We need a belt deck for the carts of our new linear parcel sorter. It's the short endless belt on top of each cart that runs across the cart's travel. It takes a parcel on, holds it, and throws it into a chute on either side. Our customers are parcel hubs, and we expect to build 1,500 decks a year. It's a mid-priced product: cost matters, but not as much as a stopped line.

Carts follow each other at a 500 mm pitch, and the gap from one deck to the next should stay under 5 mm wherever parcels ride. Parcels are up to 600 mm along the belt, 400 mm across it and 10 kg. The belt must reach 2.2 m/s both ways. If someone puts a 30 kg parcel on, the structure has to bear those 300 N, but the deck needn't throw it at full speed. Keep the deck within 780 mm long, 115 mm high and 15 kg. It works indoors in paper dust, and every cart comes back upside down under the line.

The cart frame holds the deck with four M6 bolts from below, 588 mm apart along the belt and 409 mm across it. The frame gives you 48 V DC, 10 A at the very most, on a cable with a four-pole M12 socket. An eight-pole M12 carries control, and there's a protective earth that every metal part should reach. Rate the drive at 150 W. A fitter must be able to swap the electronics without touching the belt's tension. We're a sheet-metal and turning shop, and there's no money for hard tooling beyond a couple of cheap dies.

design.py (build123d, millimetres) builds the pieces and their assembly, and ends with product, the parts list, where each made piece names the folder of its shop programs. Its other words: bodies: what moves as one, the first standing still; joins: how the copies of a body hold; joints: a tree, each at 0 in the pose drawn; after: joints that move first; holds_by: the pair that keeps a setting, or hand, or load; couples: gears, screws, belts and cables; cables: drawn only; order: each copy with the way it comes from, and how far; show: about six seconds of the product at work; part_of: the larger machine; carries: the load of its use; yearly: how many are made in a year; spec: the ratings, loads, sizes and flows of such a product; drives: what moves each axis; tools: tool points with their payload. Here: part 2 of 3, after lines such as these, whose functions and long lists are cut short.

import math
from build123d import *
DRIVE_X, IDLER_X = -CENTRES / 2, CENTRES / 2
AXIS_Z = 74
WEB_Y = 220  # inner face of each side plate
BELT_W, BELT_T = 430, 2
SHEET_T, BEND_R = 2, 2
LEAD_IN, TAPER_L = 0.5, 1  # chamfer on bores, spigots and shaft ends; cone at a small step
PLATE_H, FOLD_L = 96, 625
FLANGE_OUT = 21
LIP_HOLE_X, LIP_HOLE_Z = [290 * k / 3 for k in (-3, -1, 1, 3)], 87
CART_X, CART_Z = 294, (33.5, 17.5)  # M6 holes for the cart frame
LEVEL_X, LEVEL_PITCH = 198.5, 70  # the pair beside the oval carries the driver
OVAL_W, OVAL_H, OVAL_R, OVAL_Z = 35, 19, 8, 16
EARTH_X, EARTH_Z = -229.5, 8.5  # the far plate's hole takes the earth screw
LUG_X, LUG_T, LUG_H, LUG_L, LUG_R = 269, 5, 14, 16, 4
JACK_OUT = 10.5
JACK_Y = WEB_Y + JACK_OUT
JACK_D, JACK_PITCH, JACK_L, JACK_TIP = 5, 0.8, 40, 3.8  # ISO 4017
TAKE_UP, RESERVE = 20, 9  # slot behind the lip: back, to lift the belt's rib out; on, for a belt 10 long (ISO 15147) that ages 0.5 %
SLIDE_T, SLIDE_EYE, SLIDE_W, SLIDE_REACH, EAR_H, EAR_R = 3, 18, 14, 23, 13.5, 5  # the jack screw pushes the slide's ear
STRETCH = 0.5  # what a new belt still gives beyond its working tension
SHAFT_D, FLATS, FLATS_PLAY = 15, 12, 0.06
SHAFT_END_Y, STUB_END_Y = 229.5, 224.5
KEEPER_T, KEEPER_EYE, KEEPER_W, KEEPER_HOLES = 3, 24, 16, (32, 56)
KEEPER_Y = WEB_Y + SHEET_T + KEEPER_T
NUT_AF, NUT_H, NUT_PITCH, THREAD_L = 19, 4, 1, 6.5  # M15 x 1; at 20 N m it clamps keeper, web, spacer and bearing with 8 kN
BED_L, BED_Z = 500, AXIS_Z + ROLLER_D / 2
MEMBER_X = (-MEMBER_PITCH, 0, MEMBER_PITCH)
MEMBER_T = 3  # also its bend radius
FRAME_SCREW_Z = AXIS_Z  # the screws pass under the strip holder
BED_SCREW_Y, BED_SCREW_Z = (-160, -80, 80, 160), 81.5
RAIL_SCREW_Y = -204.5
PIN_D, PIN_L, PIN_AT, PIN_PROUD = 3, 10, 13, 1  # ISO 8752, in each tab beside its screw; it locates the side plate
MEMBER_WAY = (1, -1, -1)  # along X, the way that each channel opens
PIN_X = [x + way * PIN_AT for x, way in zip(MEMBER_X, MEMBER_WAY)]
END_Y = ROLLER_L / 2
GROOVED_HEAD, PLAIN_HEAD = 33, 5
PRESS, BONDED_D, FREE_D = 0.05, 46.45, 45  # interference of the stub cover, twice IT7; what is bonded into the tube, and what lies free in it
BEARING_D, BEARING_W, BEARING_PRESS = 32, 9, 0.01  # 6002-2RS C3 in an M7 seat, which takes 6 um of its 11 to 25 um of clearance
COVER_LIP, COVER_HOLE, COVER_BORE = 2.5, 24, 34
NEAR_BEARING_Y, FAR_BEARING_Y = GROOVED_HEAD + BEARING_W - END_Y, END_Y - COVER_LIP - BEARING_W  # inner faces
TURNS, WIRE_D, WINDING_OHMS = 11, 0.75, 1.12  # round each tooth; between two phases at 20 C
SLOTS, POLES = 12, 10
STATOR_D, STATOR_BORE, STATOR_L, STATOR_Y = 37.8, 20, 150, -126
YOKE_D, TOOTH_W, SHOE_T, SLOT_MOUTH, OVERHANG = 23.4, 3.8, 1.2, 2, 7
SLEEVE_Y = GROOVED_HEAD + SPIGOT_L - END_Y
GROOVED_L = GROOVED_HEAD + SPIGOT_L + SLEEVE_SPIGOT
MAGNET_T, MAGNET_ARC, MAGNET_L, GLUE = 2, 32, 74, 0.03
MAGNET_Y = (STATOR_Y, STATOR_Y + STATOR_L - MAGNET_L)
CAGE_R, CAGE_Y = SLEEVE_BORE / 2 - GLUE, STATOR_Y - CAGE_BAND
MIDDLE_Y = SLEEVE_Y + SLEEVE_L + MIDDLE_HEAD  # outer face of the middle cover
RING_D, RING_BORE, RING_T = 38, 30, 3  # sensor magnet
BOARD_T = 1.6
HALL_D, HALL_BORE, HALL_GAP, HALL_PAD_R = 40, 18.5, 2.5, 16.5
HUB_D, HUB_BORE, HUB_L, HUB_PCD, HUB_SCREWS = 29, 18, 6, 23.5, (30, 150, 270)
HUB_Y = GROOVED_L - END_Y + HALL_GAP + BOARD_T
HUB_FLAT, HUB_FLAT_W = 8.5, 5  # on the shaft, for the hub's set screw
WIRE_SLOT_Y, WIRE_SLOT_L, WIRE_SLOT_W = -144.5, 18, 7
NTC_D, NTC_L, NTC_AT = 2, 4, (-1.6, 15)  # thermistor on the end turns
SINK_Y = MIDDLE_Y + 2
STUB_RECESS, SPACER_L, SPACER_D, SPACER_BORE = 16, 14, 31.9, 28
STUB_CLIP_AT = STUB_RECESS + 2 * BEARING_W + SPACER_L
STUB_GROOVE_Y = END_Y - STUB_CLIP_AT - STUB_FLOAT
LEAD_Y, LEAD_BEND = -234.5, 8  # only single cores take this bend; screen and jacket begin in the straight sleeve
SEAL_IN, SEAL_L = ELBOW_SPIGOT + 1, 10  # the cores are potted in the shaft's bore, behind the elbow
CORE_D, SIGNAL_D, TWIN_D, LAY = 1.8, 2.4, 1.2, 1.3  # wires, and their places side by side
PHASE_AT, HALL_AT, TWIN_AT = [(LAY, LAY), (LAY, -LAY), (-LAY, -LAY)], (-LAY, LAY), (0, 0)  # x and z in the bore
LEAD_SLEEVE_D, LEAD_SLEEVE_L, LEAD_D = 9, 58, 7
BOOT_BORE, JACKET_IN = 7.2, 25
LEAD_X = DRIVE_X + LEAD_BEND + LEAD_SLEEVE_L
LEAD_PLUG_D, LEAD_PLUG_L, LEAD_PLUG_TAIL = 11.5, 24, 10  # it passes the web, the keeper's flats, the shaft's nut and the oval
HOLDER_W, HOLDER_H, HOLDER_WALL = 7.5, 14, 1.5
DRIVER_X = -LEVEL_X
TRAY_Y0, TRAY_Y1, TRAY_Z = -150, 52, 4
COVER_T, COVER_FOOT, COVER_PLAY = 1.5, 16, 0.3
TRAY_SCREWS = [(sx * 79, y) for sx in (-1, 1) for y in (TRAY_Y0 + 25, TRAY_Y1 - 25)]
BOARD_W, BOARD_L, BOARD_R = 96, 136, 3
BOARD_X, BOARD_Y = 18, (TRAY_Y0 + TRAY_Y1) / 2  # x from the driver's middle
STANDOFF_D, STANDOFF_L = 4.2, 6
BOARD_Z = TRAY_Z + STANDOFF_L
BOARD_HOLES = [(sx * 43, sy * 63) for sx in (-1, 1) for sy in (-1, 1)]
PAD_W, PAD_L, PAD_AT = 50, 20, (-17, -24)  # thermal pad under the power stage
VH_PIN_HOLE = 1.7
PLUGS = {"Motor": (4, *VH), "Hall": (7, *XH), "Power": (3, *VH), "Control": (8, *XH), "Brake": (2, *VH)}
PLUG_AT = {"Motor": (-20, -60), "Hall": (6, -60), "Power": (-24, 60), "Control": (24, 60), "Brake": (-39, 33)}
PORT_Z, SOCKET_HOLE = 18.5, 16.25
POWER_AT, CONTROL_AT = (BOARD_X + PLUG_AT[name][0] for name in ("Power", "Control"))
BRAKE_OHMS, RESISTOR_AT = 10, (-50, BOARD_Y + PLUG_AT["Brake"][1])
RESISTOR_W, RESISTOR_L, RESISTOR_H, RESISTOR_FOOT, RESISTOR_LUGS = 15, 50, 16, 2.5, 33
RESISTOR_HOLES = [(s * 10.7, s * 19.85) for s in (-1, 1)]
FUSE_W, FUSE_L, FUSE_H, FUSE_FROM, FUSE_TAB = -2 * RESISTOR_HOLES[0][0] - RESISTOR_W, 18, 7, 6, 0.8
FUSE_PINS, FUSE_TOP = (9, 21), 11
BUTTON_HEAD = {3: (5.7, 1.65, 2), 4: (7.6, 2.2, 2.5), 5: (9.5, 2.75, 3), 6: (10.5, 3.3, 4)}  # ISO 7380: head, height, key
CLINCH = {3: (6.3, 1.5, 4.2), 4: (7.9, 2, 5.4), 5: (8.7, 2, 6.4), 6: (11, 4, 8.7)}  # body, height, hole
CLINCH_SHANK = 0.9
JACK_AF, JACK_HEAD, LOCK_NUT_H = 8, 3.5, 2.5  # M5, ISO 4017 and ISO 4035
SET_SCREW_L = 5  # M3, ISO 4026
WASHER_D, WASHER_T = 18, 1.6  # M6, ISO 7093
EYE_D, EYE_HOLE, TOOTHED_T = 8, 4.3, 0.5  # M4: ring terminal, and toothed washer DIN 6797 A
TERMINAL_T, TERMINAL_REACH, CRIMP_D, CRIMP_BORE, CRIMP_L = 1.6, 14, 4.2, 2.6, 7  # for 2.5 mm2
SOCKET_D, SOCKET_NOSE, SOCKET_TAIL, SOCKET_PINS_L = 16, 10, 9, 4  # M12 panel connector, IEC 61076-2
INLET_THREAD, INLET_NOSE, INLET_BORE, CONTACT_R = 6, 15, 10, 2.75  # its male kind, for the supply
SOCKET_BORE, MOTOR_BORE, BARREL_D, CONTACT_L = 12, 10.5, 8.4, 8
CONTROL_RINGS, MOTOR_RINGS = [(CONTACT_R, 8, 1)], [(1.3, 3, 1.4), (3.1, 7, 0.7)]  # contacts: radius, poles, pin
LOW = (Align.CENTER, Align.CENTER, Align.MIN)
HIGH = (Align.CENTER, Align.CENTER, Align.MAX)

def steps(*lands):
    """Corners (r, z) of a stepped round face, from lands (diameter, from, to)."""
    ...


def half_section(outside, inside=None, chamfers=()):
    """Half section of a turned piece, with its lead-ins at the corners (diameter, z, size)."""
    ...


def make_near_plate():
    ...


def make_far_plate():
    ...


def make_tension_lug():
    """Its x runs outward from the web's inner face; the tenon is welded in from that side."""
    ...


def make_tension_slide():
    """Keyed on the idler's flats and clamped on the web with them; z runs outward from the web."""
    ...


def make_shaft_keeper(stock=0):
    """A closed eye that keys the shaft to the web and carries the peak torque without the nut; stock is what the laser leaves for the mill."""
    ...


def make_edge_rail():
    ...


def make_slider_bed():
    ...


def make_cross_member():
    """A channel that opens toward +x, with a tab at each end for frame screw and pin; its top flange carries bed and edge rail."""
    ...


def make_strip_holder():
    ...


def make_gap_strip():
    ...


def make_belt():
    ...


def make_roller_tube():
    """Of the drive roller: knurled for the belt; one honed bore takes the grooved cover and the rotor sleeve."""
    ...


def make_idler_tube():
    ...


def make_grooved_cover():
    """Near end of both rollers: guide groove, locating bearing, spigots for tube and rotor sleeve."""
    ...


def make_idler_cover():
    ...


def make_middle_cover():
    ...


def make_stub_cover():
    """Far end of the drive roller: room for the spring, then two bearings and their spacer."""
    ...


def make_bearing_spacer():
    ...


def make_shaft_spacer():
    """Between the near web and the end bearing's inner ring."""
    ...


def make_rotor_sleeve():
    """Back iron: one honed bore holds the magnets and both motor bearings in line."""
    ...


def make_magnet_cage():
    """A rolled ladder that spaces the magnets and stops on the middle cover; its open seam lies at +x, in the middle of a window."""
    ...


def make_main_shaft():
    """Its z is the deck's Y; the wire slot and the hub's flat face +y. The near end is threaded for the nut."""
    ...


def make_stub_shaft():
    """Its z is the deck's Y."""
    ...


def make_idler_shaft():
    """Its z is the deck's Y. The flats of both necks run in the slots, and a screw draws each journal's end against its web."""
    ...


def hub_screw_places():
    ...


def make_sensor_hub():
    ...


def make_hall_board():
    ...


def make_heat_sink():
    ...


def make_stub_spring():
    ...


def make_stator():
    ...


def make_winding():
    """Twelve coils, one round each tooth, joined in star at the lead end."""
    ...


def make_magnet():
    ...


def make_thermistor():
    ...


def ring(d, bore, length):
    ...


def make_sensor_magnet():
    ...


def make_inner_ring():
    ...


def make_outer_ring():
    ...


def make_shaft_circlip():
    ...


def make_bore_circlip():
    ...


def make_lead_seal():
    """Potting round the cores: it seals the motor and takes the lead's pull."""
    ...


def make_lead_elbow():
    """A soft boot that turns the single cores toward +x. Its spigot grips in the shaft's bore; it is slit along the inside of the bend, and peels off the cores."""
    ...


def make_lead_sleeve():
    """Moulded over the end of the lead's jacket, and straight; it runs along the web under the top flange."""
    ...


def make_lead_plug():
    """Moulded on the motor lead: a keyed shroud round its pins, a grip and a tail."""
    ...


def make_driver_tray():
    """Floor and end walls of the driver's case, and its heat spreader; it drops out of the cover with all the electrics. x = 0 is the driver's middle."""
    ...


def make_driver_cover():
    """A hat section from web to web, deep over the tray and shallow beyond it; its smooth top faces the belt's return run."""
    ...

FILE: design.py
def make_brake_resistor():
    """Wire-wound, in a ribbed housing with two feet; a solder lug at each end."""
    with BuildPart() as resistor:
        Box(RESISTOR_W, RESISTOR_L, RESISTOR_H, align=LOW)
        chamfer(resistor.edges().filter_by(Axis.Y).group_by(Axis.Z)[-1], 2)
        with Locations((0, 0, RESISTOR_H)), GridLocations(3, 0, 3, 1):
            Box(1.2, RESISTOR_L, 1.5, align=HIGH, mode=Mode.SUBTRACT)
        with Locations(*RESISTOR_HOLES):
            Box(7.6, 10, RESISTOR_FOOT, align=LOW)
            Cylinder(3.2 / 2, RESISTOR_FOOT, align=LOW, mode=Mode.SUBTRACT)
        with Locations((0, 0, RESISTOR_H / 2)):
            Cylinder(2 / 2, 2 * RESISTOR_LUGS, rotation=(90, 0, 0))
            with GridLocations(0, 2 * RESISTOR_LUGS, 1, 2):
                Box(3.6, 5, 2.4)
    return resistor.part


def make_thermal_fuse():
    """A one-shot link in an insulating case, with a tab for one screw and two solder pins."""
    with BuildPart() as fuse:
        with Locations((0, FUSE_FROM + FUSE_L / 2)):
            Box(FUSE_W, FUSE_L, FUSE_H, align=LOW)
        chamfer(fuse.edges().filter_by(Axis.Y).group_by(Axis.Z)[-1], LEAD_IN)
        with BuildSketch():
            SlotCenterPoint((0, FUSE_FROM), (0, 0), FUSE_W)
            Circle(3.2 / 2, mode=Mode.SUBTRACT)
        extrude(amount=FUSE_TAB)
        with Locations(*[(0, y) for y in FUSE_PINS]):
            Cylinder(2 / 2, FUSE_TOP, align=LOW)
    return fuse.part


def make_driver_board():
    with BuildPart() as board:
        with BuildSketch():
            RectangleRounded(BOARD_W, BOARD_L, BOARD_R)
            with Locations(*BOARD_HOLES):
                Circle(3.2 / 2, mode=Mode.SUBTRACT)
            for name in ("Motor", "Power", "Brake"):
                poles, pitch = PLUGS[name][:2]
                with Locations(PLUG_AT[name]), GridLocations(pitch, 0, poles, 1):
                    Circle(VH_PIN_HOLE / 2, mode=Mode.SUBTRACT)
        extrude(amount=BOARD_T)
    return board.part


def make_thermal_pad():
    """Drawn squeezed between board and tray."""
    with BuildPart() as pad:
        Box(PAD_W, PAD_L, STANDOFF_L - SHEET_T, align=LOW)
    return pad.part


def make_header(poles, pitch, depth, height, mated):
    """Shrouded header with a keyway."""
    with BuildPart() as header:
        Box(poles * pitch + 2.4, depth, height, align=LOW)
        with Locations((0, 0, 2)):
            Box(poles * pitch + 0.8, depth - 1.6, height, align=LOW, mode=Mode.SUBTRACT)
            Box(1.5, depth, height, align=(Align.CENTER, Align.MIN, Align.MIN), mode=Mode.SUBTRACT)
    return header.part


def make_plug(poles, pitch, depth, height, mated):
    """Crimp housing with its key, drawn mated."""
    with BuildPart() as plug:
        with Locations((0, 0, 2)):
            Box(poles * pitch + 0.8 + PRESS, depth - 1.6, mated - 2, align=LOW)
            Box(1.3, depth / 2, mated - 2, align=(Align.CENTER, Align.MIN, Align.MIN))
    return plug.part


def make_socket_shell(bore):
    with BuildPart() as shell:
        with Locations((0, 0, -SOCKET_TAIL)):
            Cylinder(SOCKET_D / 2, SOCKET_TAIL + SOCKET_NOSE, align=LOW)
        Cylinder(20 / 2, 3, align=HIGH)
        chamfer(shell.faces().sort_by(Axis.Z)[-1].edges(), 0.4)
        Cylinder(bore / 2, 4 * SOCKET_NOSE, mode=Mode.SUBTRACT)
    return shell.part


def contact_places(poles, r=CONTACT_R):
    return PolarLocations(r, poles, start_angle=90 + 180 / poles)


def make_socket_insert(bore, rings):
    """Coded insulator with its contacts and their solder cups."""
    with BuildPart() as insert:
        with Locations((0, 0, -SOCKET_TAIL)):
            Cylinder(bore / 2, SOCKET_TAIL + 1, align=LOW)
            Cylinder(BARREL_D / 2, SOCKET_TAIL + SOCKET_NOSE - 0.5, align=LOW)
        for r, poles, pin in rings:
            with Locations((0, 0, -SOCKET_TAIL)), contact_places(poles, r):
                Cylinder(pin / 2 + 0.2, SOCKET_PINS_L, align=HIGH)
            with Locations((0, 0, SOCKET_NOSE)), contact_places(poles, r):
                Cylinder(pin / 2, CONTACT_L, align=HIGH, mode=Mode.SUBTRACT)
        with Locations((0, BARREL_D / 2, SOCKET_NOSE)):
            Box(0.9, 0.7, CONTACT_L, align=HIGH, mode=Mode.SUBTRACT)
    return insert.part


def make_inlet_shell():
    """The supply's cable carries the sleeves, so no live pin lies open."""
    with BuildPart() as shell:
        with BuildSketch(Plane.XZ):
            add(half_section(steps((SOCKET_D, -SOCKET_TAIL, -3), (20, -3, 0), (SOCKET_D, 0, INLET_THREAD), (12, INLET_THREAD, INLET_NOSE)),
                             steps((INLET_BORE, -SOCKET_TAIL, INLET_NOSE)), [(SOCKET_D, INLET_THREAD, 0.4), (12, INLET_NOSE, 0.4)]))
        revolve(axis=Axis.Z)
    return shell.part


def make_inlet_insert():
    """Coded insulator with its four pins and their solder cups."""
    with BuildPart() as insert:
        with Locations((0, 0, -SOCKET_TAIL)):
            Cylinder(INLET_BORE / 2, SOCKET_TAIL + INLET_NOSE - 0.5, align=LOW)
        with Locations((0, 0, INLET_THREAD)):
            Cylinder(8.6 / 2, INLET_NOSE, align=LOW, mode=Mode.SUBTRACT)
            with Locations((0, 8.6 / 2)):
                Box(0.8, 0.7, 8, align=LOW)
        with Locations((0, 0, -SOCKET_TAIL - SOCKET_PINS_L)):
            with contact_places(4):
                Cylinder(1.5 / 2, SOCKET_PINS_L + SOCKET_TAIL + INLET_NOSE - 2, align=LOW)
    return insert.part


def hexagon(across, height, bore=0):
    with BuildPart() as part:
        Cylinder(0.58 * across, height, align=LOW)
        chamfer(part.edges().filter_by(GeomType.CIRCLE), 0.06 * across)
        with BuildSketch():
            RegularPolygon(across / 2, 6, major_radius=False)
        extrude(amount=height, mode=Mode.INTERSECT)
        if bore:
            Cylinder(bore / 2, height, align=LOW, mode=Mode.SUBTRACT)
    return part.part


def make_socket_nut():
    return hexagon(19, 3, SOCKET_D)


# ================================================================ fasteners

def make_button_screw(d, length):
    head, height, key = BUTTON_HEAD[d]
    with BuildPart() as screw:
        with BuildSketch(Plane.XZ):
            with BuildLine():
                Polyline((0.21 * head, height), (0, height), (0, -length), (0.4 * d, -length), (d / 2, 0.1 * d - length), (d / 2, 0), (head / 2, 0), (head / 2, 0.15 * height))
                RadiusArc((head / 2, 0.15 * height), (0.21 * head, height), -0.55 * head)
            make_face()
        revolve(axis=Axis.Z)
        with BuildSketch(Plane.XY.offset(height)):
            RegularPolygon(key / 2, 6, major_radius=False)
        extrude(amount=-0.6 * height, mode=Mode.SUBTRACT)
    return screw.part


def make_hall_screw():
    with BuildPart() as screw:
        Cylinder(4 / 2, 1.6, align=LOW)
        fillet(screw.edges().sort_by(Axis.Z)[-1], 0.8)
        Cylinder(2 / 2, 6, align=HIGH)
        with Locations((0, 0, 1.6)):
            for turn in (0, 90):
                Box(2, 0.5, 1, rotation=(0, 0, turn), align=HIGH, mode=Mode.SUBTRACT)
    return screw.part


def make_frame_pin():
    """Slotted spring pin, as driven in."""
    wall, slot = 0.6, 0.36
    with BuildPart() as pin:
        Cylinder(PIN_D / 2, PIN_L, align=HIGH)
        chamfer(pin.edges().filter_by(GeomType.CIRCLE), wall, wall / 2)
        Cylinder(PIN_D / 2 - wall, PIN_L, align=HIGH, mode=Mode.SUBTRACT)
        with Locations((0, -PIN_D / 2)):
            Box(slot, PIN_D, PIN_L, align=HIGH, mode=Mode.SUBTRACT)
    return pin.part


def make_shaft_nut():
    return hexagon(NUT_AF, NUT_H, SHAFT_D)


def make_set_screw():
    with BuildPart() as screw:
        Cylinder(3 / 2, SET_SCREW_L, align=HIGH)
        chamfer(screw.edges().sort_by(Axis.Z)[0], 0.36)
        with BuildSketch():
            RegularPolygon(1.5 / 2, 6, major_radius=False)
        extrude(amount=-2, mode=Mode.SUBTRACT)
    return screw.part


def make_jack_screw():
    with BuildPart() as screw:
        Cylinder(JACK_D / 2, JACK_L, align=HIGH)
        chamfer(screw.edges().sort_by(Axis.Z)[0], (JACK_D - JACK_TIP) / 2)
        add(hexagon(JACK_AF, JACK_HEAD))
    return screw.part


def make_lock_nut():
    return hexagon(JACK_AF, LOCK_NUT_H, JACK_D)


def make_insert_nut():
    """ISO 10511 M4, with its nylon ring."""
    with BuildPart() as nut:
        add(hexagon(7, 3.2))
        Cylinder(6.6 / 2, 5, align=LOW)
        chamfer(nut.edges().sort_by(Axis.Z)[-1], 0.5)
        Cylinder(4 / 2, 5, align=LOW, mode=Mode.SUBTRACT)
    return nut.part


def make_wide_washer():
    return ring(WASHER_D, 6.4, WASHER_T)


def make_toothed_washer():
    """Drawn pressed flat."""
    with BuildPart() as washer:
        add(ring(EYE_D, EYE_HOLE, TOOTHED_T))
        with PolarLocations(EYE_D / 2, 8):
            Box(1.8, 1.2, TOOTHED_T, align=LOW, mode=Mode.SUBTRACT)
    return washer.part


def make_ring_terminal():
    """A copper tube, pressed flat and pierced; the wire leaves along +x."""
    crimp = Plane.YZ.offset(TERMINAL_REACH - CRIMP_L)
    with BuildPart() as terminal:
        with BuildSketch():
            Circle(EYE_D / 2)
            Rectangle(EYE_D / 2, EYE_D, align=(Align.MIN, Align.CENTER))
            Circle(EYE_HOLE / 2, mode=Mode.SUBTRACT)
        extrude(amount=TERMINAL_T)
        with BuildSketch(Plane.YZ.offset(EYE_D / 2)):
            Rectangle(EYE_D, TERMINAL_T, align=(Align.CENTER, Align.MIN))
        with BuildSketch(crimp):
            Rectangle(CRIMP_D, CRIMP_D, align=(Align.CENTER, Align.MIN))
        loft()
        with BuildSketch(crimp), Locations((0, CRIMP_D / 2)):
            RegularPolygon(CRIMP_D / 2, 6)
            Circle(CRIMP_BORE / 2, mode=Mode.SUBTRACT)
        extrude(amount=CRIMP_L)
    return terminal.part


def make_clinch_nut(d):
    body, height, hole = CLINCH[d]
    with BuildPart() as nut:
        Cylinder(body / 2, height, align=LOW)
        Cylinder(hole / 2, CLINCH_SHANK, align=HIGH)
        Cylinder(d / 2, 4 * height, mode=Mode.SUBTRACT)
    return nut.part


def make_standoff():
    return ring(STANDOFF_D, 3, STANDOFF_L)


# ================================================================ places

X, Y, Z = Vector(1, 0, 0), Vector(0, 1, 0), Vector(0, 0, 1)
SIDES = (-1, 1)  # near, far


def facing(way, x, y, z, x_dir=None):
    """A place whose own z points that way."""
    return Plane((x, y, z), x_dir=x_dir or (Y if way.X else X), z_dir=way).location


def on_axis(x, y, way=1):
    return facing(Y * way, x, y, AXIS_Z)


def on_board(x, y, z=BOARD_T):
    return Pos(DRIVER_X + BOARD_X + x, BOARD_Y + y, BOARD_Z + z)


def on_resistor(x, y, z):
    return Pos(DRIVER_X + RESISTOR_AT[0] + x, RESISTOR_AT[1] + y, TRAY_Z + SHEET_T + z)


def on_fuse(y, z):
    return on_resistor(*RESISTOR_HOLES[0], RESISTOR_FOOT) * Pos(0, y, z)


# Earth screws, in the tray's far wall and in the far web: z runs from the bare sheet toward the nut, and the strap leaves along x
EARTH_POINTS = [facing(Y, EARTH_X, TRAY_Y1, PORT_Z, -X), facing(-Y, EARTH_X, WEB_Y, EARTH_Z, -X)]
# near face of each bearing: drive end, middle, two on the stub, idler near and far
BEARINGS = [(DRIVE_X, NEAR_BEARING_Y - BEARING_W), (DRIVE_X, MIDDLE_Y - COVER_LIP - BEARING_W),
            (DRIVE_X, END_Y - STUB_RECESS - BEARING_W), (DRIVE_X, END_Y - STUB_CLIP_AT),
            (IDLER_X, NEAR_BEARING_Y - BEARING_W), (IDLER_X, FAR_BEARING_Y)]
JACK_X = IDLER_X - SLIDE_REACH - JACK_L
SLIDE_Y = WEB_Y + SHEET_T + SLIDE_T
COVER_SCREW_X = [DRIVER_X + s * LEVEL_PITCH / 2 for s in (-1, 1)]

if __name__ == "__main__":
    member, lug, slide, keeper, grooved = make_cross_member(), make_tension_lug(), make_tension_slide(), make_shaft_keeper(), make_grooved_cover()
    inner_ring, outer_ring, magnet, bore_clip = make_inner_ring(), make_outer_ring(), make_magnet(), make_bore_circlip()
    m3x5, m3x8, m4x8, m4x10, m4x12, m5x8, m6x12 = (make_button_screw(*size) for size in ((3, 5), (3, 8), (4, 8), (4, 10), (4, 12), (5, 8), (6, 12)))
    nut3, nut4, nut5, nut6 = (make_clinch_nut(d) for d in CLINCH)
    hall_screw, jack_screw, lock_nut, standoff = make_hall_screw(), make_jack_screw(), make_lock_nut(), make_standoff()
    frame_pin, washer, insert_nut, socket_nut = make_frame_pin(), make_wide_washer(), make_insert_nut(), make_socket_nut()
    toothed_washer, ring_terminal = make_toothed_washer(), make_ring_terminal()
    power_port, control_port = (facing(Y, DRIVER_X + x, TRAY_Y1 - SHEET_T, PORT_Z) for x in (POWER_AT, CONTROL_AT))
    motor_port = facing(-Y, DRIVER_X, TRAY_Y0 + SHEET_T, PORT_Z)
    hall_place = on_axis(DRIVE_X, HUB_Y, -1)
    assembly = Compound(children=[
        Pos(0, -WEB_Y, 0) * make_near_plate(),  # Near plate-1
        Pos(0, WEB_Y, 0) * make_far_plate(),  # Far plate-1
        *[facing(X, LUG_X, s * WEB_Y, AXIS_Z, Y * s) * lug for s in SIDES],  # Tension lug
        *[on_axis(IDLER_X, s * (WEB_Y + SHEET_T), s) * slide for s in SIDES],  # Tension slide
        *[on_axis(DRIVE_X, s * (WEB_Y + SHEET_T), s) * keeper for s in SIDES],  # Shaft keeper
        Pos(0, 0, 0) * make_slider_bed(),  # Slider bed-1
        Pos(0, 0, 0) * make_edge_rail(),  # Edge rail-1
        *[Pos(x, 0, 0) * Rot(0, 0, 0 if way > 0 else 180) * member for x, way in zip(MEMBER_X, MEMBER_WAY)],  # Cross member
        Pos(0, WEB_Y + FLANGE_OUT, LIP_HOLE_Z) * make_strip_holder(),  # Strip holder-1
        Pos(0, WEB_Y + FLANGE_OUT, LIP_HOLE_Z) * make_gap_strip(),  # Gap strip-1
        Pos(0, 0, AXIS_Z) * make_belt(),  # Belt-1
        on_axis(DRIVE_X, GROOVED_HEAD - END_Y) * make_roller_tube(),  # Roller tube-1
        on_axis(IDLER_X, GROOVED_HEAD - END_Y) * make_idler_tube(),  # Idler tube-1
        *[on_axis(x, -END_Y) * grooved for x in (DRIVE_X, IDLER_X)],  # Grooved cover
        on_axis(IDLER_X, END_Y, -1) * make_idler_cover(),  # Idler cover-1
        on_axis(IDLER_X, 0) * make_idler_shaft(),  # Idler shaft-1
        on_axis(DRIVE_X, MIDDLE_Y, -1) * make_middle_cover(),  # Middle cover-1
        on_axis(DRIVE_X, END_Y, -1) * make_stub_cover(),  # Stub cover-1
        on_axis(DRIVE_X, BEARINGS[3][1] + BEARING_W) * make_bearing_spacer(),  # Bearing spacer-1
        on_axis(DRIVE_X, SLEEVE_Y) * make_rotor_sleeve(),  # Rotor sleeve-1
        on_axis(DRIVE_X, CAGE_Y) * make_magnet_cage(),  # Magnet cage-1
        on_axis(DRIVE_X, 0) * Rot(0, 0, 180) * make_main_shaft(),  # Main shaft-1
        on_axis(DRIVE_X, -WEB_Y) * make_shaft_spacer(),  # Shaft spacer-1
        on_axis(DRIVE_X, -KEEPER_Y, -1) * make_shaft_nut(),  # Shaft nut-1
        on_axis(DRIVE_X, 0) * make_stub_shaft(),  # Stub shaft-1
        on_axis(DRIVE_X, END_Y - STUB_RECESS) * make_stub_spring(),  # Stub spring-1
        on_axis(DRIVE_X, HUB_Y + HUB_L, -1) * make_sensor_hub(),  # Sensor hub-1
        facing(Z, DRIVE_X, HUB_Y + HUB_L / 2, AXIS_Z + HUB_FLAT + SET_SCREW_L) * make_set_screw(),  # Hub screw-1
        hall_place * make_hall_board(),  # Hall board-1
        *[hall_place * Pos(*at, BOARD_T) * hall_screw for at in hub_screw_places()],  # Hall screw
        on_axis(DRIVE_X, GROOVED_L - RING_T - END_Y) * make_sensor_magnet(),  # Sensor magnet-1
        on_axis(DRIVE_X, SINK_Y) * make_heat_sink(),  # Heat sink-1
        on_axis(DRIVE_X, STATOR_Y) * make_stator(),  # Stator-1
        on_axis(DRIVE_X, STATOR_Y) * make_winding(),  # Winding-1
        on_axis(DRIVE_X, STATOR_Y - OVERHANG, -1) * Pos(NTC_AT) * make_thermistor(),  # Thermistor-1
        *[on_axis(DRIVE_X, y) * Rot(0, 0, k * 360 / POLES - MAGNET_ARC / 2) * magnet for y in MAGNET_Y for k in range(POLES)],  # Magnet
        *[on_axis(*at) * inner_ring for at in BEARINGS],  # Inner ring
        *[on_axis(*at) * outer_ring for at in BEARINGS],  # Outer ring
        on_axis(DRIVE_X, STUB_GROOVE_Y, -1) * make_shaft_circlip(),  # Shaft circlip-1
        *[on_axis(*at) * bore_clip for at in ((DRIVE_X, NEAR_BEARING_Y), (DRIVE_X, BEARINGS[3][1], -1), (IDLER_X, NEAR_BEARING_Y))],  # Bore circlip
        on_axis(DRIVE_X, SEAL_IN - SHAFT_END_Y, -1) * make_lead_seal(),  # Lead seal-1
        on_axis(DRIVE_X, -SHAFT_END_Y, -1) * make_lead_elbow(),  # Lead elbow-1
        facing(X, DRIVE_X + LEAD_BEND, LEAD_Y, AXIS_Z) * make_lead_sleeve(),  # Lead sleeve-1
        motor_port * Pos(0, 0, SOCKET_NOSE) * make_lead_plug(),  # Lead plug-1
        Pos(DRIVER_X, 0, 0) * make_driver_tray(),  # Driver tray-1
        Pos(DRIVER_X, 0, 0) * make_driver_cover(),  # Driver cover-1
        on_board(0, 0, 0) * make_driver_board(),  # Driver board-1
        on_board(*PAD_AT, SHEET_T - STANDOFF_L) * make_thermal_pad(),  # Thermal pad-1
        on_board(*PLUG_AT["Motor"]) * make_header(*PLUGS["Motor"]),  # Motor header-1
        on_board(*PLUG_AT["Motor"]) * make_plug(*PLUGS["Motor"]),  # Motor plug-1
        on_board(*PLUG_AT["Hall"]) * make_header(*PLUGS["Hall"]),  # Hall header-1
        on_board(*PLUG_AT["Hall"]) * make_plug(*PLUGS["Hall"]),  # Hall plug-1

        on_board(*PLUG_AT["Power"]) * make_header(*PLUGS["Power"]),  # Power header-1
        on_board(*PLUG_AT["Power"]) * make_plug(*PLUGS["Power"]),  # Power plug-1
        on_board(*PLUG_AT["Control"]) * make_header(*PLUGS["Control"]),  # Control header-1
        on_board(*PLUG_AT["Control"]) * make_plug(*PLUGS["Control"]),  # Control plug-1
        on_board(*PLUG_AT["Brake"]) * make_header(*PLUGS["Brake"]),  # Brake header-1
        on_board(*PLUG_AT["Brake"]) * make_plug(*PLUGS["Brake"]),  # Brake plug-1
        on_resistor(0, 0, 0) * make_brake_resistor(),  # Brake resistor-1
        on_fuse(0, 0) * make_thermal_fuse(),  # Thermal fuse-1
        power_port * make_inlet_shell(),  # Power inlet-1
        power_port * make_inlet_insert(),  # Power contacts-1
        control_port * make_socket_shell(SOCKET_BORE),  # Control socket-1
        control_port * make_socket_insert(SOCKET_BORE, CONTROL_RINGS),  # Control contacts-1
        motor_port * make_socket_shell(MOTOR_BORE),  # Motor socket-1
        motor_port * make_socket_insert(MOTOR_BORE, MOTOR_RINGS),  # Motor contacts-1
        *[port * Pos(0, 0, SHEET_T) * socket_nut for port in (power_port, control_port, motor_port)],  # Socket nut
        *[facing(-X, JACK_X, s * JACK_Y, AXIS_Z, Z) * jack_screw for s in SIDES],  # Jack screw
        *[facing(X, LUG_X + LUG_T, s * JACK_Y, AXIS_Z, Z) * lock_nut for s in SIDES],  # Lock nut
        *[on_axis(IDLER_X, s * SLIDE_Y, s) * washer for s in SIDES],  # Idler washer
        *[on_axis(IDLER_X, s * (SLIDE_Y + WASHER_T), s) * m6x12 for s in SIDES],  # Idler screw
        *[facing(Y * s, x, s * (WEB_Y + SHEET_T + PIN_PROUD), FRAME_SCREW_Z) * frame_pin for s in SIDES for x in PIN_X],  # Frame pin
        *[facing(Y * s, x, s * (WEB_Y + SHEET_T), FRAME_SCREW_Z) * m6x12 for s in SIDES for x in MEMBER_X],  # Frame screw
        *[facing(Y * -s, x, s * (WEB_Y - SHEET_T - MEMBER_T), FRAME_SCREW_Z) * nut6 for s in SIDES for x in MEMBER_X],  # Frame nut
        *[facing(X * s, s * BED_L / 2, y, BED_SCREW_Z) * m5x8 for s in SIDES for y in BED_SCREW_Y],  # Bed screw
        *[facing(X * -s, s * (BED_L / 2 - SHEET_T - MEMBER_T), y, BED_SCREW_Z) * nut5 for s in SIDES for y in BED_SCREW_Y],  # Bed nut
        *[facing(X * s, s * BED_L / 2, RAIL_SCREW_Y, FRAME_SCREW_Z) * m4x8 for s in SIDES],  # Rail screw
        *[facing(X * -s, s * (BED_L / 2 - SHEET_T - MEMBER_T), RAIL_SCREW_Y, FRAME_SCREW_Z) * nut4 for s in SIDES],  # Rail nut
        *[on_axis(DRIVE_X + x, s * KEEPER_Y, s) * m4x8 for s in SIDES for x in KEEPER_HOLES],  # Keeper screw
        *[on_axis(DRIVE_X + x, s * WEB_Y, -s) * nut4 for s in SIDES for x in KEEPER_HOLES],  # Keeper nut
        on_axis(DRIVE_X, KEEPER_Y) * washer,  # Stub washer-1
        on_axis(DRIVE_X, KEEPER_Y + WASHER_T) * m6x12,  # Stub screw-1
        *[facing(Y, x, WEB_Y + FLANGE_OUT + HOLDER_WALL, LIP_HOLE_Z) * m4x10 for x in LIP_HOLE_X],  # Holder screw
        *[facing(-Y, x, WEB_Y + FLANGE_OUT - SHEET_T, LIP_HOLE_Z) * insert_nut for x in LIP_HOLE_X],  # Holder nut
        *[facing(-Z, DRIVER_X + x, y, TRAY_Z) * m4x8 for x, y in TRAY_SCREWS],  # Tray screw
        *[Pos(DRIVER_X + x, y, TRAY_Z + SHEET_T + COVER_T) * nut4 for x, y in TRAY_SCREWS],  # Tray nut
        *[facing(Y * s, x, s * (WEB_Y + SHEET_T), CART_Z[0]) * m5x8 for s in SIDES for x in COVER_SCREW_X],  # Cover screw
        *[facing(Y * -s, x, s * (WEB_Y - COVER_T), CART_Z[0]) * nut5 for s in SIDES for x in COVER_SCREW_X],  # Cover nut
        *[on_resistor(*at, RESISTOR_FOOT + tab) * m3x8 for at, tab in zip(RESISTOR_HOLES, (FUSE_TAB, 0))],  # Resistor screw
        *[on_resistor(*at, -SHEET_T) * Rot(180, 0, 0) * nut3 for at in RESISTOR_HOLES],  # Resistor nut
        *[on_board(*at, -STANDOFF_L) * standoff for at in BOARD_HOLES],  # Standoff
        *[on_board(*at) * m3x5 for at in BOARD_HOLES],  # Board screw
        *[at * Pos(0, 0, -SHEET_T) * Rot(180, 0, 0) * m4x12 for at in EARTH_POINTS],  # Earth screw
        *[at * toothed_washer for at in EARTH_POINTS],  # Earth washer
        *[at * Pos(0, 0, TOOTHED_T) * ring_terminal for at in EARTH_POINTS],  # Earth terminal
        *[at * Pos(0, 0, TOOTHED_T + TERMINAL_T) * insert_nut for at in EARTH_POINTS],  # Earth nut
    ])


# ================================================================ product

def copies(name, *numbers):
    return [f"{name}-{k}" for k in numbers]


def put(names, way=None, travel=40, **more):
    """A step of the order: these copies come from that way."""
    step = {"put": [names] if isinstance(names, str) else names, **more}
    return step if way is None else {**step, "from": way, "travel": travel}


def made(folder, material, finish, **more):
    return {"folder": folder, "material": material, "finish": finish, **more}


def bought(name, material, finish, grams, **more):
    return {"bought": name, "material": material, "finish": finish, "grams": grams, **more}


def thread(male, d, pitch, z0, z1, x=0):
    return {"male": male, "d": d, "pitch": pitch, "from": [x, 0, z0], "to": [x, 0, z1]}


def cable(d, finish, *way):
    return {"d": d, "finish": finish, "through": [["frame", at, direction] for at, direction in way]}


def plug_top(name, pole=None):
    """Where a wire leaves a plug on the driver board."""
    poles, pitch, _, _, mated = PLUGS[name]
    x, y = PLUG_AT[name]
    return (DRIVER_X + BOARD_X + x + (0 if pole is None else (pole - (poles - 1) / 2) * pitch), BOARD_Y + y, BOARD_Z + BOARD_T + mated)


def roller_wire(d, finish, x, z, start):
    """From inside the motor through the shaft's bore and the elbow into the lead's jacket."""
    z = AXIS_Z + z
    return cable(d, finish, *start, ((DRIVE_X + x, LEAD_Y + LEAD_BEND, z), -Y), ((DRIVE_X + LEAD_BEND, LEAD_Y + x, z), X), ((LEAD_X - JACKET_IN, LEAD_Y + x, z), X))


def phase_wire(finish, x, z, coil_z):
    return roller_wire(CORE_D, finish, x, z, [((DRIVE_X + x, STATOR_Y - OVERHANG, AXIS_Z + coil_z), -Y), ((DRIVE_X + x, IN_BORE_Y, AXIS_Z + z), -Y)])


def brake_wires():
    """Silicone wires in arches: from the brake plug to the thermal fuse, on to the resistor, and back to the plug."""
    plug = [Vector(plug_top("Brake", pole)) for pole in (0, 1)]
    pins = [on_fuse(y, FUSE_TOP).position for y in FUSE_PINS]
    lugs = [on_resistor(0, end * RESISTOR_LUGS, RESISTOR_H / 2).position for end in (-1, 1)]
    for start, end in ((plug[0], pins[1]), (pins[0], lugs[0]), (lugs[1], plug[1])):
        across = Vector(end.X - start.X, end.Y - start.Y).normalized()
        crown = [(Vector(at.X, at.Y, plug[0].Z + ARCH_R) + across * way * ARCH_R, across) for at, way in ((start, 1), (end, -1))]
        yield cable(CORE_D, "orange rubber", (start, Z), *crown, (end, -Z))


def earth_strap():
    """From the tray to the far plate; its bow lets the tray drop out."""
    tray, web = (at * Pos(TERMINAL_REACH, 0, TOOTHED_T + CRIMP_D / 2) for at in EARTH_POINTS)
    out, turned = Pos(STRAP_STRAIGHT, 0, 0), Pos(STRAP_STRAIGHT + STRAP_R, 0, STRAP_R)
    return cable(STRAP_D, "green plastic", *[(at.position, way) for at, way in ((tray, -X), (tray * out, -X), (tray * turned, Y), (web * turned, Y), (web * out, X), (web, X))])


def to_plug(d, finish, start, way, name, pole=None):
    """From a port of the driver's case over an arch into its plug."""
    x, y, z = plug_top(name, pole)
    return cable(d, finish, (start, way), ((x, y - way.Y * ARCH_R, z + ARCH_R), way), ((x, y, z), -Z))


ARCH_R, LEAD_R = 8, 22  # bends of the wires and of the whole lead
STRAP_D, STRAP_R, STRAP_STRAIGHT = 3.4, 12, 10  # earth strap of 2.5 mm2
IN_BORE_Y = WIRE_SLOT_Y - WIRE_SLOT_L / 2 + 1  # where the wires have come down through the slot
LEAD_DROP, LEAD_SLOPE = 10, 20  # the lead passes this far under the first frame screw, falling 8 degrees more steeply than this angle
PHASES = ("brown plastic", "black plastic", "blue plastic")
PAINT, STEEL, ALUMINIUM, IVORY, LEAD_GREY = "#b4b9d2 paint", "zinc steel", "aluminium", "#f2f2ea anodised aluminium", "#8b8e84 plastic"
HARD_COAT = "#b9bcc4 anodised aluminium"
CUPS_IN = SHEET_T + SOCKET_TAIL + SOCKET_PINS_L
CUPS_Y, MOTOR_CUPS_Y = TRAY_Y1 - CUPS_IN, TRAY_Y0 + CUPS_IN
MOTOR = f"wound stator 37.8 x 150 of an outer-rotor servo motor, with its lead, 12 slots, {TURNS} turns of {WIRE_D}, 48 V 150 W, 1.8 N m, 4.5 N m at 10 A rms, class F"
MOTOR_SOCKET = "push-pull panel socket, keyed, screened, 3 poles 60 V 15 A and 7 signal poles"
BEARING = "deep-groove ball bearing 6002-2RS C3, 15 x 32 x 9, conductive grease"
WIDE_WASHER = "wide washer ISO 7093, 6.4 x 18 x 1.6"
POWER_INLET = "M12 panel plug, T-coded, 4 pins, 63 V 12 A"
CONTROL_SOCKET = "M12 panel socket, A-coded, 8 poles, 30 V 2 A"
MAGNETS = copies("Magnet", *range(1, POLES * len(MAGNET_Y) + 1))
RUN_BACK, RUN_IN, EASE = 360 * TAKE_UP / JACK_PITCH, 360 * STRETCH / JACK_PITCH, 180
FOUR = (1, 2, 3, 4)


def bearing(k):
    return [f"Inner ring-{k}", f"Outer ring-{k}"]


def earth_steps(k, way):
    return [put(f"Earth screw-{k}", -way, 15), *(put(f"Earth {name}-{k}", way, 15) for name in ("washer", "terminal", "nut"))]


def both(joint, value):
    return {f"{side} {joint}": value for side in ("near", "far")}


def take_up_joints(k, side, name):
    """A jack screw in its lug, with the lock nut that is run out before it is run back, and the screw that clamps that end of the idler once it is set."""
    screw = {"type": "screw", "at": [LUG_X, side * JACK_Y, AXIS_Z], "axis": X, "pitch": JACK_PITCH, "holds_by": [f"Lock nut-{k}", f"Tension lug-{k}"]}
    jack, lock, clamp = f"{name} jack", f"{name} lock", f"{name} clamp"
    return [{"name": jack, "on": "frame", "moves": jack, "range": [-RUN_BACK, RUN_IN], "after": {lock: RUN_BACK, **both("clamp", EASE), "take-up": STRETCH}, **screw},
            {"name": lock, "on": jack, "moves": lock, "range": [0, RUN_BACK], **screw},
            {"name": clamp, "type": "screw", "on": "idler shaft", "moves": clamp, "at": [IDLER_X, side * SLIDE_Y, AXIS_Z], "axis": Y * side, "pitch": 1,
             "range": [0, EASE], "holds_by": [f"Idler screw-{k}", f"Idler washer-{k}"]}]


product = {
    "name": "Cross-belt deck for a linear parcel sorter, 500 mm pitch",
    "yearly": 1500,
    "part_of": "linear cross-belt parcel sorter",  # the nips under the deck lie inside the sorter's guarding
    "pieces": {
        # The powder is masked in the lugs' threads, and on both faces of the webs round the shaft clamps and the earth, frame and cover screws:
        # no coat creeps under a nut, and metal meets metal.
        # Far lip, strip holder, bed, edge rail and the brake resistor's feet are bare under their screws too, and the rollers' covers where they touch bearing and tube.
        "Near plate": made("near_plate", "steel DC01", PAINT),
        "Far plate": made("far_plate", "steel DC01", PAINT),
        "Tension lug": made("tension_lug", "mild steel S235", PAINT, threads=[thread(False, JACK_D, JACK_PITCH, 0, LUG_T, JACK_OUT)]),
        "Tension slide": made("tension_slide", "mild steel S235", STEEL),
        "Shaft keeper": made("shaft_keeper", "structural steel S355", STEEL),  # 220 MPa at 4.5 N m, with the nut slack
        "Slider bed": made("slider_bed", "aluminium 5052-H32", HARD_COAT),
        "Edge rail": made("edge_rail", "aluminium 5052-H32", HARD_COAT),
        "Cross member": made("cross_member", "aluminium 5052-H32", ALUMINIUM),
        "Strip holder": made("strip_holder", "aluminium 6063-T6", "#26272a paint"),
        "Gap strip": made("gap_strip", "rubber EPDM", "black rubber"),
        "Roller tube": made("roller_tube", "structural steel S355", STEEL),
        "Idler tube": made("idler_tube", "structural steel S355", STEEL),
        "Grooved cover": made("grooved_cover", "aluminium 6061-T6", IVORY),
        "Idler cover": made("idler_cover", "aluminium 6061-T6", IVORY),
        "Stub cover": made("stub_cover", "aluminium 6061-T6", IVORY),
        "Middle cover": made("middle_cover", "aluminium 6061-T6", ALUMINIUM),
        "Bearing spacer": made("bearing_spacer", "aluminium 6061-T6", ALUMINIUM),
        "Rotor sleeve": made("rotor_sleeve", "structural steel S355", "steel"),
        "Magnet cage": made("magnet_cage", "aluminium 5052-H32", ALUMINIUM),
        "Main shaft": made("main_shaft", "steel C45", "blackened steel", threads=[thread(True, SHAFT_D, NUT_PITCH, -SHAFT_END_Y, THREAD_L - SHAFT_END_Y)]),
        "Shaft spacer": made("shaft_spacer", "free-cutting steel 11SMnPb30", "blackened steel"),
        "Stub shaft": made("stub_shaft", "steel C45", "blackened steel"),
        "Idler shaft": made("idler_shaft", "steel C45", STEEL),
        "Stub spring": made("stub_spring", "spring steel", "steel"),
        "Sensor hub": made("sensor_hub", "aluminium 6061-T6", ALUMINIUM),
        "Heat sink": made("heat_sink", "aluminium 6061-T6", ALUMINIUM),
        "Hall board": made("hall_board", "FR4", "green plastic"),
        "Driver tray": made("driver_tray", "aluminium 5052-H32", ALUMINIUM),
        "Driver cover": made("driver_cover", "aluminium 5052-H32", ALUMINIUM),
        "Driver board": made("driver_board", "FR4", "green plastic"),
        # Drawn stretched by 0.28 %: 365 N in each run, and on each jack screw. On the knurl (friction 0.3) it passes 320 N
        # against 173 N at peak torque, and may grow by 1.9 before it is set again.
        "Belt": bought("endless conveyor belt 430 x 1433 x 2, antistatic PVC on one polyester ply, 3 N/mm at 1 %, K6 guide rib", "soft PVC", "#ccd3f0 plastic", 1450, flexible=True),
        "Stator": bought(MOTOR, "electrical steel", "steel", 580),
        "Winding": bought(MOTOR, "copper", "copper", 175),
        "Thermistor": bought("NTC thermistor 10 k, sleeved bead 2 x 4, 200 C", "epoxy", "black plastic", 0.1),
        "Magnet": bought("arc magnet NdFeB N42SH, R21.5 x 2 x 74", "neodymium", "nickel", 12.5),
        "Sensor magnet": bought("ring magnet 38 x 30 x 3, 10 poles on its face", "bonded neodymium", "black plastic", 7.7),
        "Inner ring": bought(BEARING, "bearing steel", "steel", 9),
        "Outer ring": bought(BEARING, "bearing steel", "steel", 21),
        "Shaft circlip": bought("shaft circlip DIN 471 15 x 1, groove 14.3 x 1.1", "spring steel", "blackened spring steel", 0.7),
        "Bore circlip": bought("bore circlip DIN 472 32 x 1.2, groove 33.7 x 1.3", "spring steel", "blackened spring steel", 2.3),
        "Lead seal": bought("potting compound, silicone", "silicone", "grey rubber", 0.6),
        "Lead elbow": bought("slit angled cable boot, for a 9 mm bore", "TPE", "white plastic", 1.5),
        "Lead sleeve": bought("cable sleeve 9 x 58, moulded on a 7 mm lead", "TPE", LEAD_GREY, 2),
        "Lead plug": bought("push-pull cable plug, moulded on a 7 mm lead, keyed, screened, 3 poles 60 V 15 A and 7 signal poles", "pa66", "black plastic", 9),
        "Brake resistor": bought(f"wire-wound brake resistor {BRAKE_OHMS} ohm 50 W, aluminium housed", "aluminium", "#b89a3c anodised aluminium", 32),
        "Thermal fuse": bought("thermal fuse 121 C, 60 V DC 10 A, one-shot, insulated case with a screw tab", "ceramic", "white plastic", 3),
        "Thermal pad": bought("thermal gap pad 50 x 20, 3 W/mK", "silicone", "grey rubber", 10),  # 4.5 thick, squeezed to 4; one side is self-adhesive
        **{f"{name} {half}": bought(f"JST {kind} {half}, {PLUGS[name][0]} poles, {amps} A", "pa66", "white plastic", 1.5)
           for name, kind, amps in (("Motor", "VH", 10), ("Power", "VH", 10), ("Brake", "VH", 10), ("Hall", "XH", 3), ("Control", "XH", 3)) for half in ("header", "plug")},
        "Power inlet": bought(POWER_INLET, "brass, nickel plated", "nickel", 19, threads=[thread(True, SOCKET_D, 1.5, 0, INLET_THREAD)]),
        "Power contacts": bought(POWER_INLET, "pa66", "black plastic", 4),
        "Control socket": bought(CONTROL_SOCKET, "brass, nickel plated", "nickel", 17, threads=[thread(True, SOCKET_D, 1.5, 0, SOCKET_NOSE)]),
        "Control contacts": bought(CONTROL_SOCKET, "pa66", "black plastic", 3),
        "Motor socket": bought(MOTOR_SOCKET, "brass, nickel plated", "nickel", 17, threads=[thread(True, SOCKET_D, 1.5, 0, SOCKET_NOSE)]),
        "Motor contacts": bought(MOTOR_SOCKET, "pa66", "black plastic", 3),
        "Socket nut": bought("panel nut M16 x 1.5", "brass, nickel plated", "nickel", 2.8, threads=[thread(False, SOCKET_D, 1.5, 0, 3)]),
        # Screws and nuts that have no lock of their own go in with thread-locker.
        "Shaft nut": bought("thin hexagon nut M15 x 1, 19 across flats, 4 thick", "steel", STEEL, 4.2, threads=[thread(False, SHAFT_D, NUT_PITCH, 0, NUT_H)]),
        "Idler screw": {"bought": "ISO7380 M6x12"},
        "Idler washer": bought(WIDE_WASHER, "steel", STEEL, 2.8),
        "Frame pin": bought("slotted spring pin ISO 8752 3 x 10, heavy duty, 6.32 kN", "spring steel", "oiled spring steel", 0.33, flexible=True),
        "Jack screw": {"bought": "ISO4017 M5x40"},
        "Lock nut": {"bought": "ISO4035 M5"},
        "Frame screw": {"bought": "ISO7380 M6x12"},
        "Frame nut": {"bought": "CLINCH M6"},
        "Bed screw": {"bought": "ISO7380 M5x8"},
        "Bed nut": {"bought": "CLINCH M5"},
        "Rail screw": {"bought": "ISO7380 M4x8"},
        "Rail nut": {"bought": "CLINCH M4"},
        "Keeper screw": {"bought": "ISO7380 M4x8"},
        "Keeper nut": {"bought": "CLINCH M4"},
        "Holder screw": {"bought": "ISO7380 M4x10"},
        "Holder nut": {"bought": "ISO10511 M4"},
        "Tray screw": {"bought": "ISO7380 M4x8"},
        "Tray nut": {"bought": "CLINCH M4"},
        "Stub screw": {"bought": "ISO7380 M6x12"},
        "Stub washer": bought(WIDE_WASHER, "steel", STEEL, 2.8),
        "Cover screw": {"bought": "ISO7380 M5x8"},
        "Cover nut": {"bought": "CLINCH M5"},
        "Resistor screw": {"bought": "ISO7380 M3x8"},
        "Resistor nut": {"bought": "CLINCH M3"},
        "Board screw": {"bought": "ISO7380 M3x5"},
        "Standoff": {"bought": "STANDOFF M3x6"},
        "Hall screw": {"bought": "ISO7045 M2x6"},
        "Hub screw": {"bought": "ISO4026 M3x5"},
        "Earth screw": {"bought": "ISO7380 M4x12", "finish": STEEL},
        "Earth washer": bought("toothed lock washer DIN 6797 A, 4.3 x 8 x 0.5", "spring steel", STEEL, 0.1),
        "Earth terminal": bought("bare ring terminal 2.5 mm2, M4", "copper, tinned", "tin", 1.2),
        "Earth nut": {"bought": "ISO10511 M4"},
    },
    "bodies": {
        "frame": ["Near plate-1"],  # with the stub shaft, which gives way against its spring while the roller is fitted and is then screwed fast
        "drive roller": ["Roller tube-1", "Grooved cover-1", "Middle cover-1", "Stub cover-1", "Rotor sleeve-1", "Magnet cage-1", "Bearing spacer-1", "Sensor magnet-1",
                         *MAGNETS, *copies("Outer ring", *FOUR), *copies("Bore circlip", 1, 2)],
        "idler shaft": ["Idler shaft-1", *copies("Inner ring", 5, 6), *copies("Tension slide", 1, 2), *copies("Idler washer", 1, 2)],
        "idler": ["Idler tube-1", "Grooved cover-2", "Idler cover-1", *copies("Outer ring", 5, 6), "Bore circlip-3"],
        "near jack": ["Jack screw-1"],
        "far jack": ["Jack screw-2"],
        "near lock": ["Lock nut-1"],
        "far lock": ["Lock nut-2"],
        "near clamp": ["Idler screw-1"],
        "far clamp": ["Idler screw-2"],
    },
    "joins": [
        ["Tension lug-1", "Near plate-1", "weld"], ["Tension lug-2", "Far plate-1", "weld"],  # TIG, round the tenon
        # Clinch nuts and standoffs: the sheet flows into their knurled undercut
        *[[f"Frame {name}-{k + 1}", f"Cross member-{k % 3 + 1}", "press"] for name in ("nut", "pin") for k in range(6)],
        *[[f"Bed nut-{k + 1}", f"Cross member-{1 if k < 4 else 3}", "press"] for k in range(8)],
        ["Rail nut-1", "Cross member-1", "press"], ["Rail nut-2", "Cross member-3", "press"],
        *[[name, "Driver cover-1", "press"] for name in copies("Tray nut", *FOUR) + copies("Cover nut", *FOUR)],
        *[[f"Keeper nut-{k + 1}", "Near plate-1" if k < 2 else "Far plate-1", "press"] for k in range(4)],
        *[[name, "Driver tray-1", "press"] for name in copies("Resistor nut", 1, 2) + copies("Standoff", *FOUR)],
        ["Gap strip-1", "Strip holder-1", "glue"],  # its foot is caught in the T-slot; a drop at each end stops it creeping
        ["Lead seal-1", "Main shaft-1", "glue"],
        ["Lead elbow-1", "Main shaft-1", "press"],  # dry, so that it pulls out by hand
        ["Shaft circlip-1", "Stub shaft-1", "snap"],
        ["Bore circlip-1", "Grooved cover-1", "snap"], ["Bore circlip-2", "Stub cover-1", "snap"], ["Bore circlip-3", "Grooved cover-2", "snap"],
        ["Power contacts-1", "Power inlet-1", "press"], ["Control contacts-1", "Control socket-1", "press"], ["Motor contacts-1", "Motor socket-1", "press"],  # as sold
        ["Thermal pad-1", "Driver tray-1", "glue"],
        *[[f"{name} header-1", "Driver board-1", "solder"] for name in PLUGS],
        *[[f"{name} plug-1", f"{name} header-1", "press"] for name in PLUGS], ["Lead plug-1", "Motor socket-1", "press"],
        ["Stator-1", "Main shaft-1", "glue"], ["Heat sink-1", "Main shaft-1", "glue"],  # retaining compound for 175 C
        ["Thermistor-1", "Winding-1", "glue"],
        *[[name, "Rotor sleeve-1", "glue"] for name in (*MAGNETS, "Magnet cage-1")],
        ["Sensor magnet-1", "Grooved cover-1", "glue"],
        ["Rotor sleeve-1", "Roller tube-1", "glue"],
        # The covers slide in to their shoulders with retaining compound. Only the stub cover, whose bearings lie beyond its spigot, is pressed as well. The shoulders of the idler's covers stay free of compound, for the earth.
        ["Grooved cover-1", "Rotor sleeve-1", "glue"], ["Middle cover-1", "Rotor sleeve-1", "glue"],
        ["Grooved cover-1", "Roller tube-1", "glue"], ["Stub cover-1", "Roller tube-1", "press"],
        ["Grooved cover-2", "Idler tube-1", "glue"], ["Idler cover-1", "Idler tube-1", "glue"],
        # Pressed up to a lip, with retaining compound, since warm aluminium lets go of steel.
        *[[f"Outer ring-{k + 1}", cover, "press"] for k, cover in enumerate(("Grooved cover-1", "Middle cover-1", "Stub cover-1", "Stub cover-1", "Grooved cover-2", "Idler cover-1"))],
    ],
    "joints": [
        {"name": "belt drive", "type": "hinge", "on": "frame", "moves": "drive roller", "at": [DRIVE_X, 0, AXIS_Z], "axis": Y},
        # Slot and jack screws go on by RESERVE for a long or aged belt; this range ends where the new belt does
        {"name": "take-up", "type": "slide", "on": "frame", "moves": "idler shaft", "at": [IDLER_X, 0, AXIS_Z], "axis": X, "range": [-TAKE_UP, STRETCH],
         "after": {**both("clamp", EASE), **both("lock", RUN_BACK), **both("jack", -RUN_BACK)}, "holds_by": ["Jack screw-1", "Tension slide-1"]},
        {"name": "idler", "type": "hinge", "on": "idler shaft", "moves": "idler", "at": [IDLER_X, 0, AXIS_Z], "axis": Y},
        *take_up_joints(1, -1, "near"),
        *take_up_joints(2, 1, "far"),
    ],
    "couples": [{"follows": "idler", "drive": "belt drive", "between": ["Idler tube-1", "Roller tube-1"], "belt": "Belt-1"}],
    # Direct drive, rated at 800 rpm; the driver's speed limit is 840 rpm, which gives the belt 2.2 m/s even on a radius of 25. The driver holds the belt at rest, so there is no brake;
    # it learns the angle between stator and Hall board at its first run.
    "drives": [{"joint": "belt drive", "by": ["Stator-1", "Rotor sleeve-1"], "rated": 1.8, "peak": 4.5, "speed": 4800, "brake": False}],
    "tools": [{"on": "Belt-1", "at": [0, 0, BED_Z + BELT_T], "payload_kg": 10}],
    "carries": [{"on": ["Belt-1"], "newtons": 300}],  # what the structure bears; the drive is rated for the payload
    # Rails: 48 V, held to 10 A by the driver, from the cart's collector through the power inlet (12 A), J1 and blade fuse F1 (10 A, 58 V) to the bridge;
    #   the sorter's emergency stop cuts this rail. R1 charges the 1410 uF at 1 A, and the controller then bridges it with Q1.
    #   On the driver board: 15 V 0.5 A (gate drivers, sensor supply), 5 V 0.1 A (Hall board), 3.3 V 0.1 A (controller, RS485).
    # Earth: the sorter ties it to the rail's 0 V, so a phase on the frame blows F1. It goes from J1 to the tray, and by the green wire and the
    #   motor socket's shell to the lead's screen. A strap takes it on to the far plate; cross members, bed, edge rail, strip holder, driver cover, near plate and the
    #   shafts with the motor's iron follow over masked seats. The belt drains into the knurled tube, and on through the bearings' grease.
    # Motor: bridge Q4 to Q9, each leg with its own enable and a two-way shunt that holds 10 A rms (14 A crest) in driving and in braking;
    #   J2, motor socket, lead plug, three cores of 1 mm2 in the motor lead, through the hollow shaft to the winding.
    # Braking: what the rail doesn't take back goes, from 54 V, through chopper Q3, J5 and the thermal fuse into the brake resistor: 290 W against
    #   254 W from the motor at 4.5 N m and 840 rpm; 36 J a stop with 10 kg, 18 W at one stop in 2 s. The rails live on this energy when the supply is cut.
    #   Q1 opens when the chopper fires, so other carts don't brake into it. If Q3 sticks, the thermal fuse parts the resistor for good within 30 s.
    # Encoder: three linear Hall sensors, read as an angle (0.1 mm of belt); five cores of 0.14 mm2 in the same lead, J3.
    # Winding's thermistor: two more cores, J3; the driver lowers its current from 110 C and stops at 130 C, or after 2 s of stall.
    # Commands: control socket, eight cores, J4 (RS485, RUN, DIR, SENSOR). The sorter's harness comes in through the far oval.
    #   SW1 is open as delivered, and puts the terminator in on the last cart of a line.
    "cables": [
        *[phase_wire(finish, *at, coil_z) for finish, at, coil_z in zip(PHASES, PHASE_AT, (16, 13, 13))],
        roller_wire(SIGNAL_D, "grey plastic", *HALL_AT, [((DRIVE_X - LAY, HUB_Y, AXIS_Z + HALL_PAD_R), Y), ((DRIVE_X - LAY, HUB_Y + HUB_L + 1, AXIS_Z + HALL_PAD_R), Y),
                                                          ((DRIVE_X - LAY, HUB_Y + HUB_L + 1 + (HALL_PAD_R - LAY) / 2, AXIS_Z + (HALL_PAD_R + LAY) / 2), -Z),
                                                          ((DRIVE_X - LAY, HUB_Y + HUB_L + 1, AXIS_Z + LAY), -Y)]),
        roller_wire(TWIN_D, "white plastic", *TWIN_AT, [((DRIVE_X + NTC_AT[0], STATOR_Y - OVERHANG - NTC_L, AXIS_Z + NTC_AT[1]), -Y), ((DRIVE_X, IN_BORE_Y, AXIS_Z), -Y)]),
        # From the sleeve the lead runs down the web and in through the oval to its plug
        cable(LEAD_D, LEAD_GREY, ((LEAD_X - JACKET_IN, LEAD_Y, AXIS_Z), X), ((LEAD_X, LEAD_Y, AXIS_Z), X),
              ((MEMBER_X[0], LEAD_Y - 3, AXIS_Z - LEAD_DROP), X.rotate(Axis.Y, LEAD_SLOPE + 8)),
              ((DRIVER_X, 1 - WEB_Y - LEAD_R, OVAL_Z + LEAD_R), -Z), ((DRIVER_X, 1 - WEB_Y, OVAL_Z), Y),
              ((DRIVER_X, TRAY_Y0 + SHEET_T - SOCKET_NOSE - LEAD_PLUG_L - LEAD_PLUG_TAIL, PORT_Z), Y)),
        *[to_plug(CORE_D, finish, (DRIVER_X + (k - 1.5) * LAY, MOTOR_CUPS_Y, PORT_Z), Y, "Motor", k) for k, finish in enumerate((*PHASES, "green plastic"))],
        to_plug(SIGNAL_D, "grey plastic", (DRIVER_X + 2 * LAY, MOTOR_CUPS_Y, PORT_Z + LAY), Y, "Hall"),
        *brake_wires(),
        earth_strap(),
        *[to_plug(CORE_D, finish, (DRIVER_X + POWER_AT + x, CUPS_Y, PORT_Z + z), -Y, "Power", k)
          for k, (finish, x, z) in enumerate((("red plastic", -2, 2), ("black plastic", -2, -2), ("green plastic", 2, 2)))],
        to_plug(SIGNAL_D, "grey plastic", (DRIVER_X + CONTROL_AT, CUPS_Y, PORT_Z + 2), -Y, "Control"),
    ],
    "order": [
        # The plates are coated between lug and clinch nuts.
        {"group": "near side", "steps": [put("Near plate-1"), put("Tension lug-1", -Y), put(copies("Keeper nut", 1, 2), Y, 10)]},
        {"group": "far side", "steps": [
            put("Far plate-1"), put("Tension lug-2", Y), put(copies("Keeper nut", 3, 4), -Y, 10),
            put("Strip holder-1", Y), put(copies("Holder screw", *FOUR), Y), put(copies("Holder nut", *FOUR), -Y, 8), put("Gap strip-1", X, FOLD_L + 20)]},
        {"group": "driver", "steps": [
            put("Driver tray-1"), put(copies("Standoff", *FOUR) + copies("Resistor nut", 1, 2), -Z, 10),
            put(["Power inlet-1", "Power contacts-1"], -Y, 20), put(["Control socket-1", "Control contacts-1"], -Y, 20), put(copies("Socket nut", 1, 2), Y),
            put(["Motor socket-1", "Motor contacts-1"], Y, 20), put("Socket nut-3", -Y), *earth_steps(1, Y),
            put("Thermal pad-1", Z), put("Brake resistor-1", Z), put("Thermal fuse-1", Z), put(copies("Resistor screw", 1, 2), Z),  # both on heat paste
            {"group": "board", "steps": [put("Driver board-1"), put([f"{name} header-1" for name in PLUGS], Z)]},
            put("@board", Z), put(copies("Board screw", *FOUR), Z), put([f"{name} plug-1" for name in PLUGS], Z)]},
        {"group": "cover", "steps": [put("Driver cover-1"), put(copies("Tray nut", *FOUR), Z), put(copies("Cover nut", 1, 2), Y, 10), put(copies("Cover nut", 3, 4), -Y, 10)]},
        *[{"group": f"member {k}", "steps": [put(f"Cross member-{k}"), put(f"Frame nut-{k}", Y, 10), put(f"Frame nut-{k + 3}", -Y, 10), *more]} for k, more in (
            (1, [put([*copies("Bed nut", *FOUR), "Rail nut-1"], X, 10)]), (2, []), (3, [put([*copies("Bed nut", 5, 6, 7, 8), "Rail nut-2"], -X, 10)]))],
        {"group": "grooved end", "steps": [put("Grooved cover-1"), put(bearing(1), Y, 60), put("Bore circlip-1", Y, 60), put("Sensor magnet-1", Y)]},
        # The cage lies on a steel mandrel, which holds the magnets in its windows until they are bonded in the sleeve.
        {"group": "cage", "steps": [put("Magnet cage-1"), *[put(MAGNETS[k::POLES], X.rotate(Axis.Y, k * 360 / POLES), 10) for k in range(POLES)]]},
        {"group": "middle", "steps": [put("Middle cover-1"), put(bearing(2), -Y)]},
        {"group": "rotor", "steps": [put("Rotor sleeve-1"), put("@middle", Y), put("@cage", -Y, 220)]},
        {"group": "stub end", "steps": [
            put("Stub cover-1"), put(bearing(3), -Y, 50), put("Bearing spacer-1", -Y), put(bearing(4), -Y), put("Bore circlip-2", -Y),
            put("Stub spring-1", Y), put("Stub shaft-1", Y, 70), put("Shaft circlip-1", -Y)]},
        {"group": "drive", "steps": [
            put("Main shaft-1"), put(["Stator-1", "Winding-1"], Y, 230), put("Thermistor-1", Z), put("Sensor hub-1", -Y, 80), put("Hub screw-1", Z, 10),
            put("Hall board-1", -Y, 80), put(copies("Hall screw", 1, 2, 3), -Y), put("@grooved end", -Y, 80), put("Shaft spacer-1", -Y, 60),
            put("@rotor", Y, 280), put("Heat sink-1", Y),  # the middle bearing runs on a pilot bar in the shaft's centre hole, which keeps the magnets off the stator
            put("Roller tube-1", Y, 290), put("@stub end", Y, 60), put("Lead seal-1", in_place="poured")]},
        {"group": "idler near end", "steps": [put("Grooved cover-2"), put(bearing(5), Y, 60), put("Bore circlip-3", Y, 60)]},
        {"group": "idler far end", "steps": [put("Idler cover-1"), put(bearing(6), -Y)]},
        {"group": "idler roller", "steps": [put("Idler tube-1"), put("@idler near end", -Y), put("Idler shaft-1", Y, 480), put("@idler far end", Y, 50)]},
        {"group": "deck", "steps": [
            put("Slider bed-1"), put("@member 1", -Z, 50), put("@member 2", -Z, 50), put("@member 3", -Z, 50),
            put(copies("Bed screw", *FOUR), -X), put(copies("Bed screw", 5, 6, 7, 8), X), put("Edge rail-1", Z), put("Rail screw-1", -X), put("Rail screw-2", X),
            put(copies("Frame pin", 1, 2, 3), -Y), put(copies("Frame pin", 4, 5, 6), Y)]},
        put("@near side"), put("@deck", Y), put(copies("Frame screw", 1, 2, 3), -Y), put("@cover", Y), put(copies("Cover screw", 1, 2), -Y),
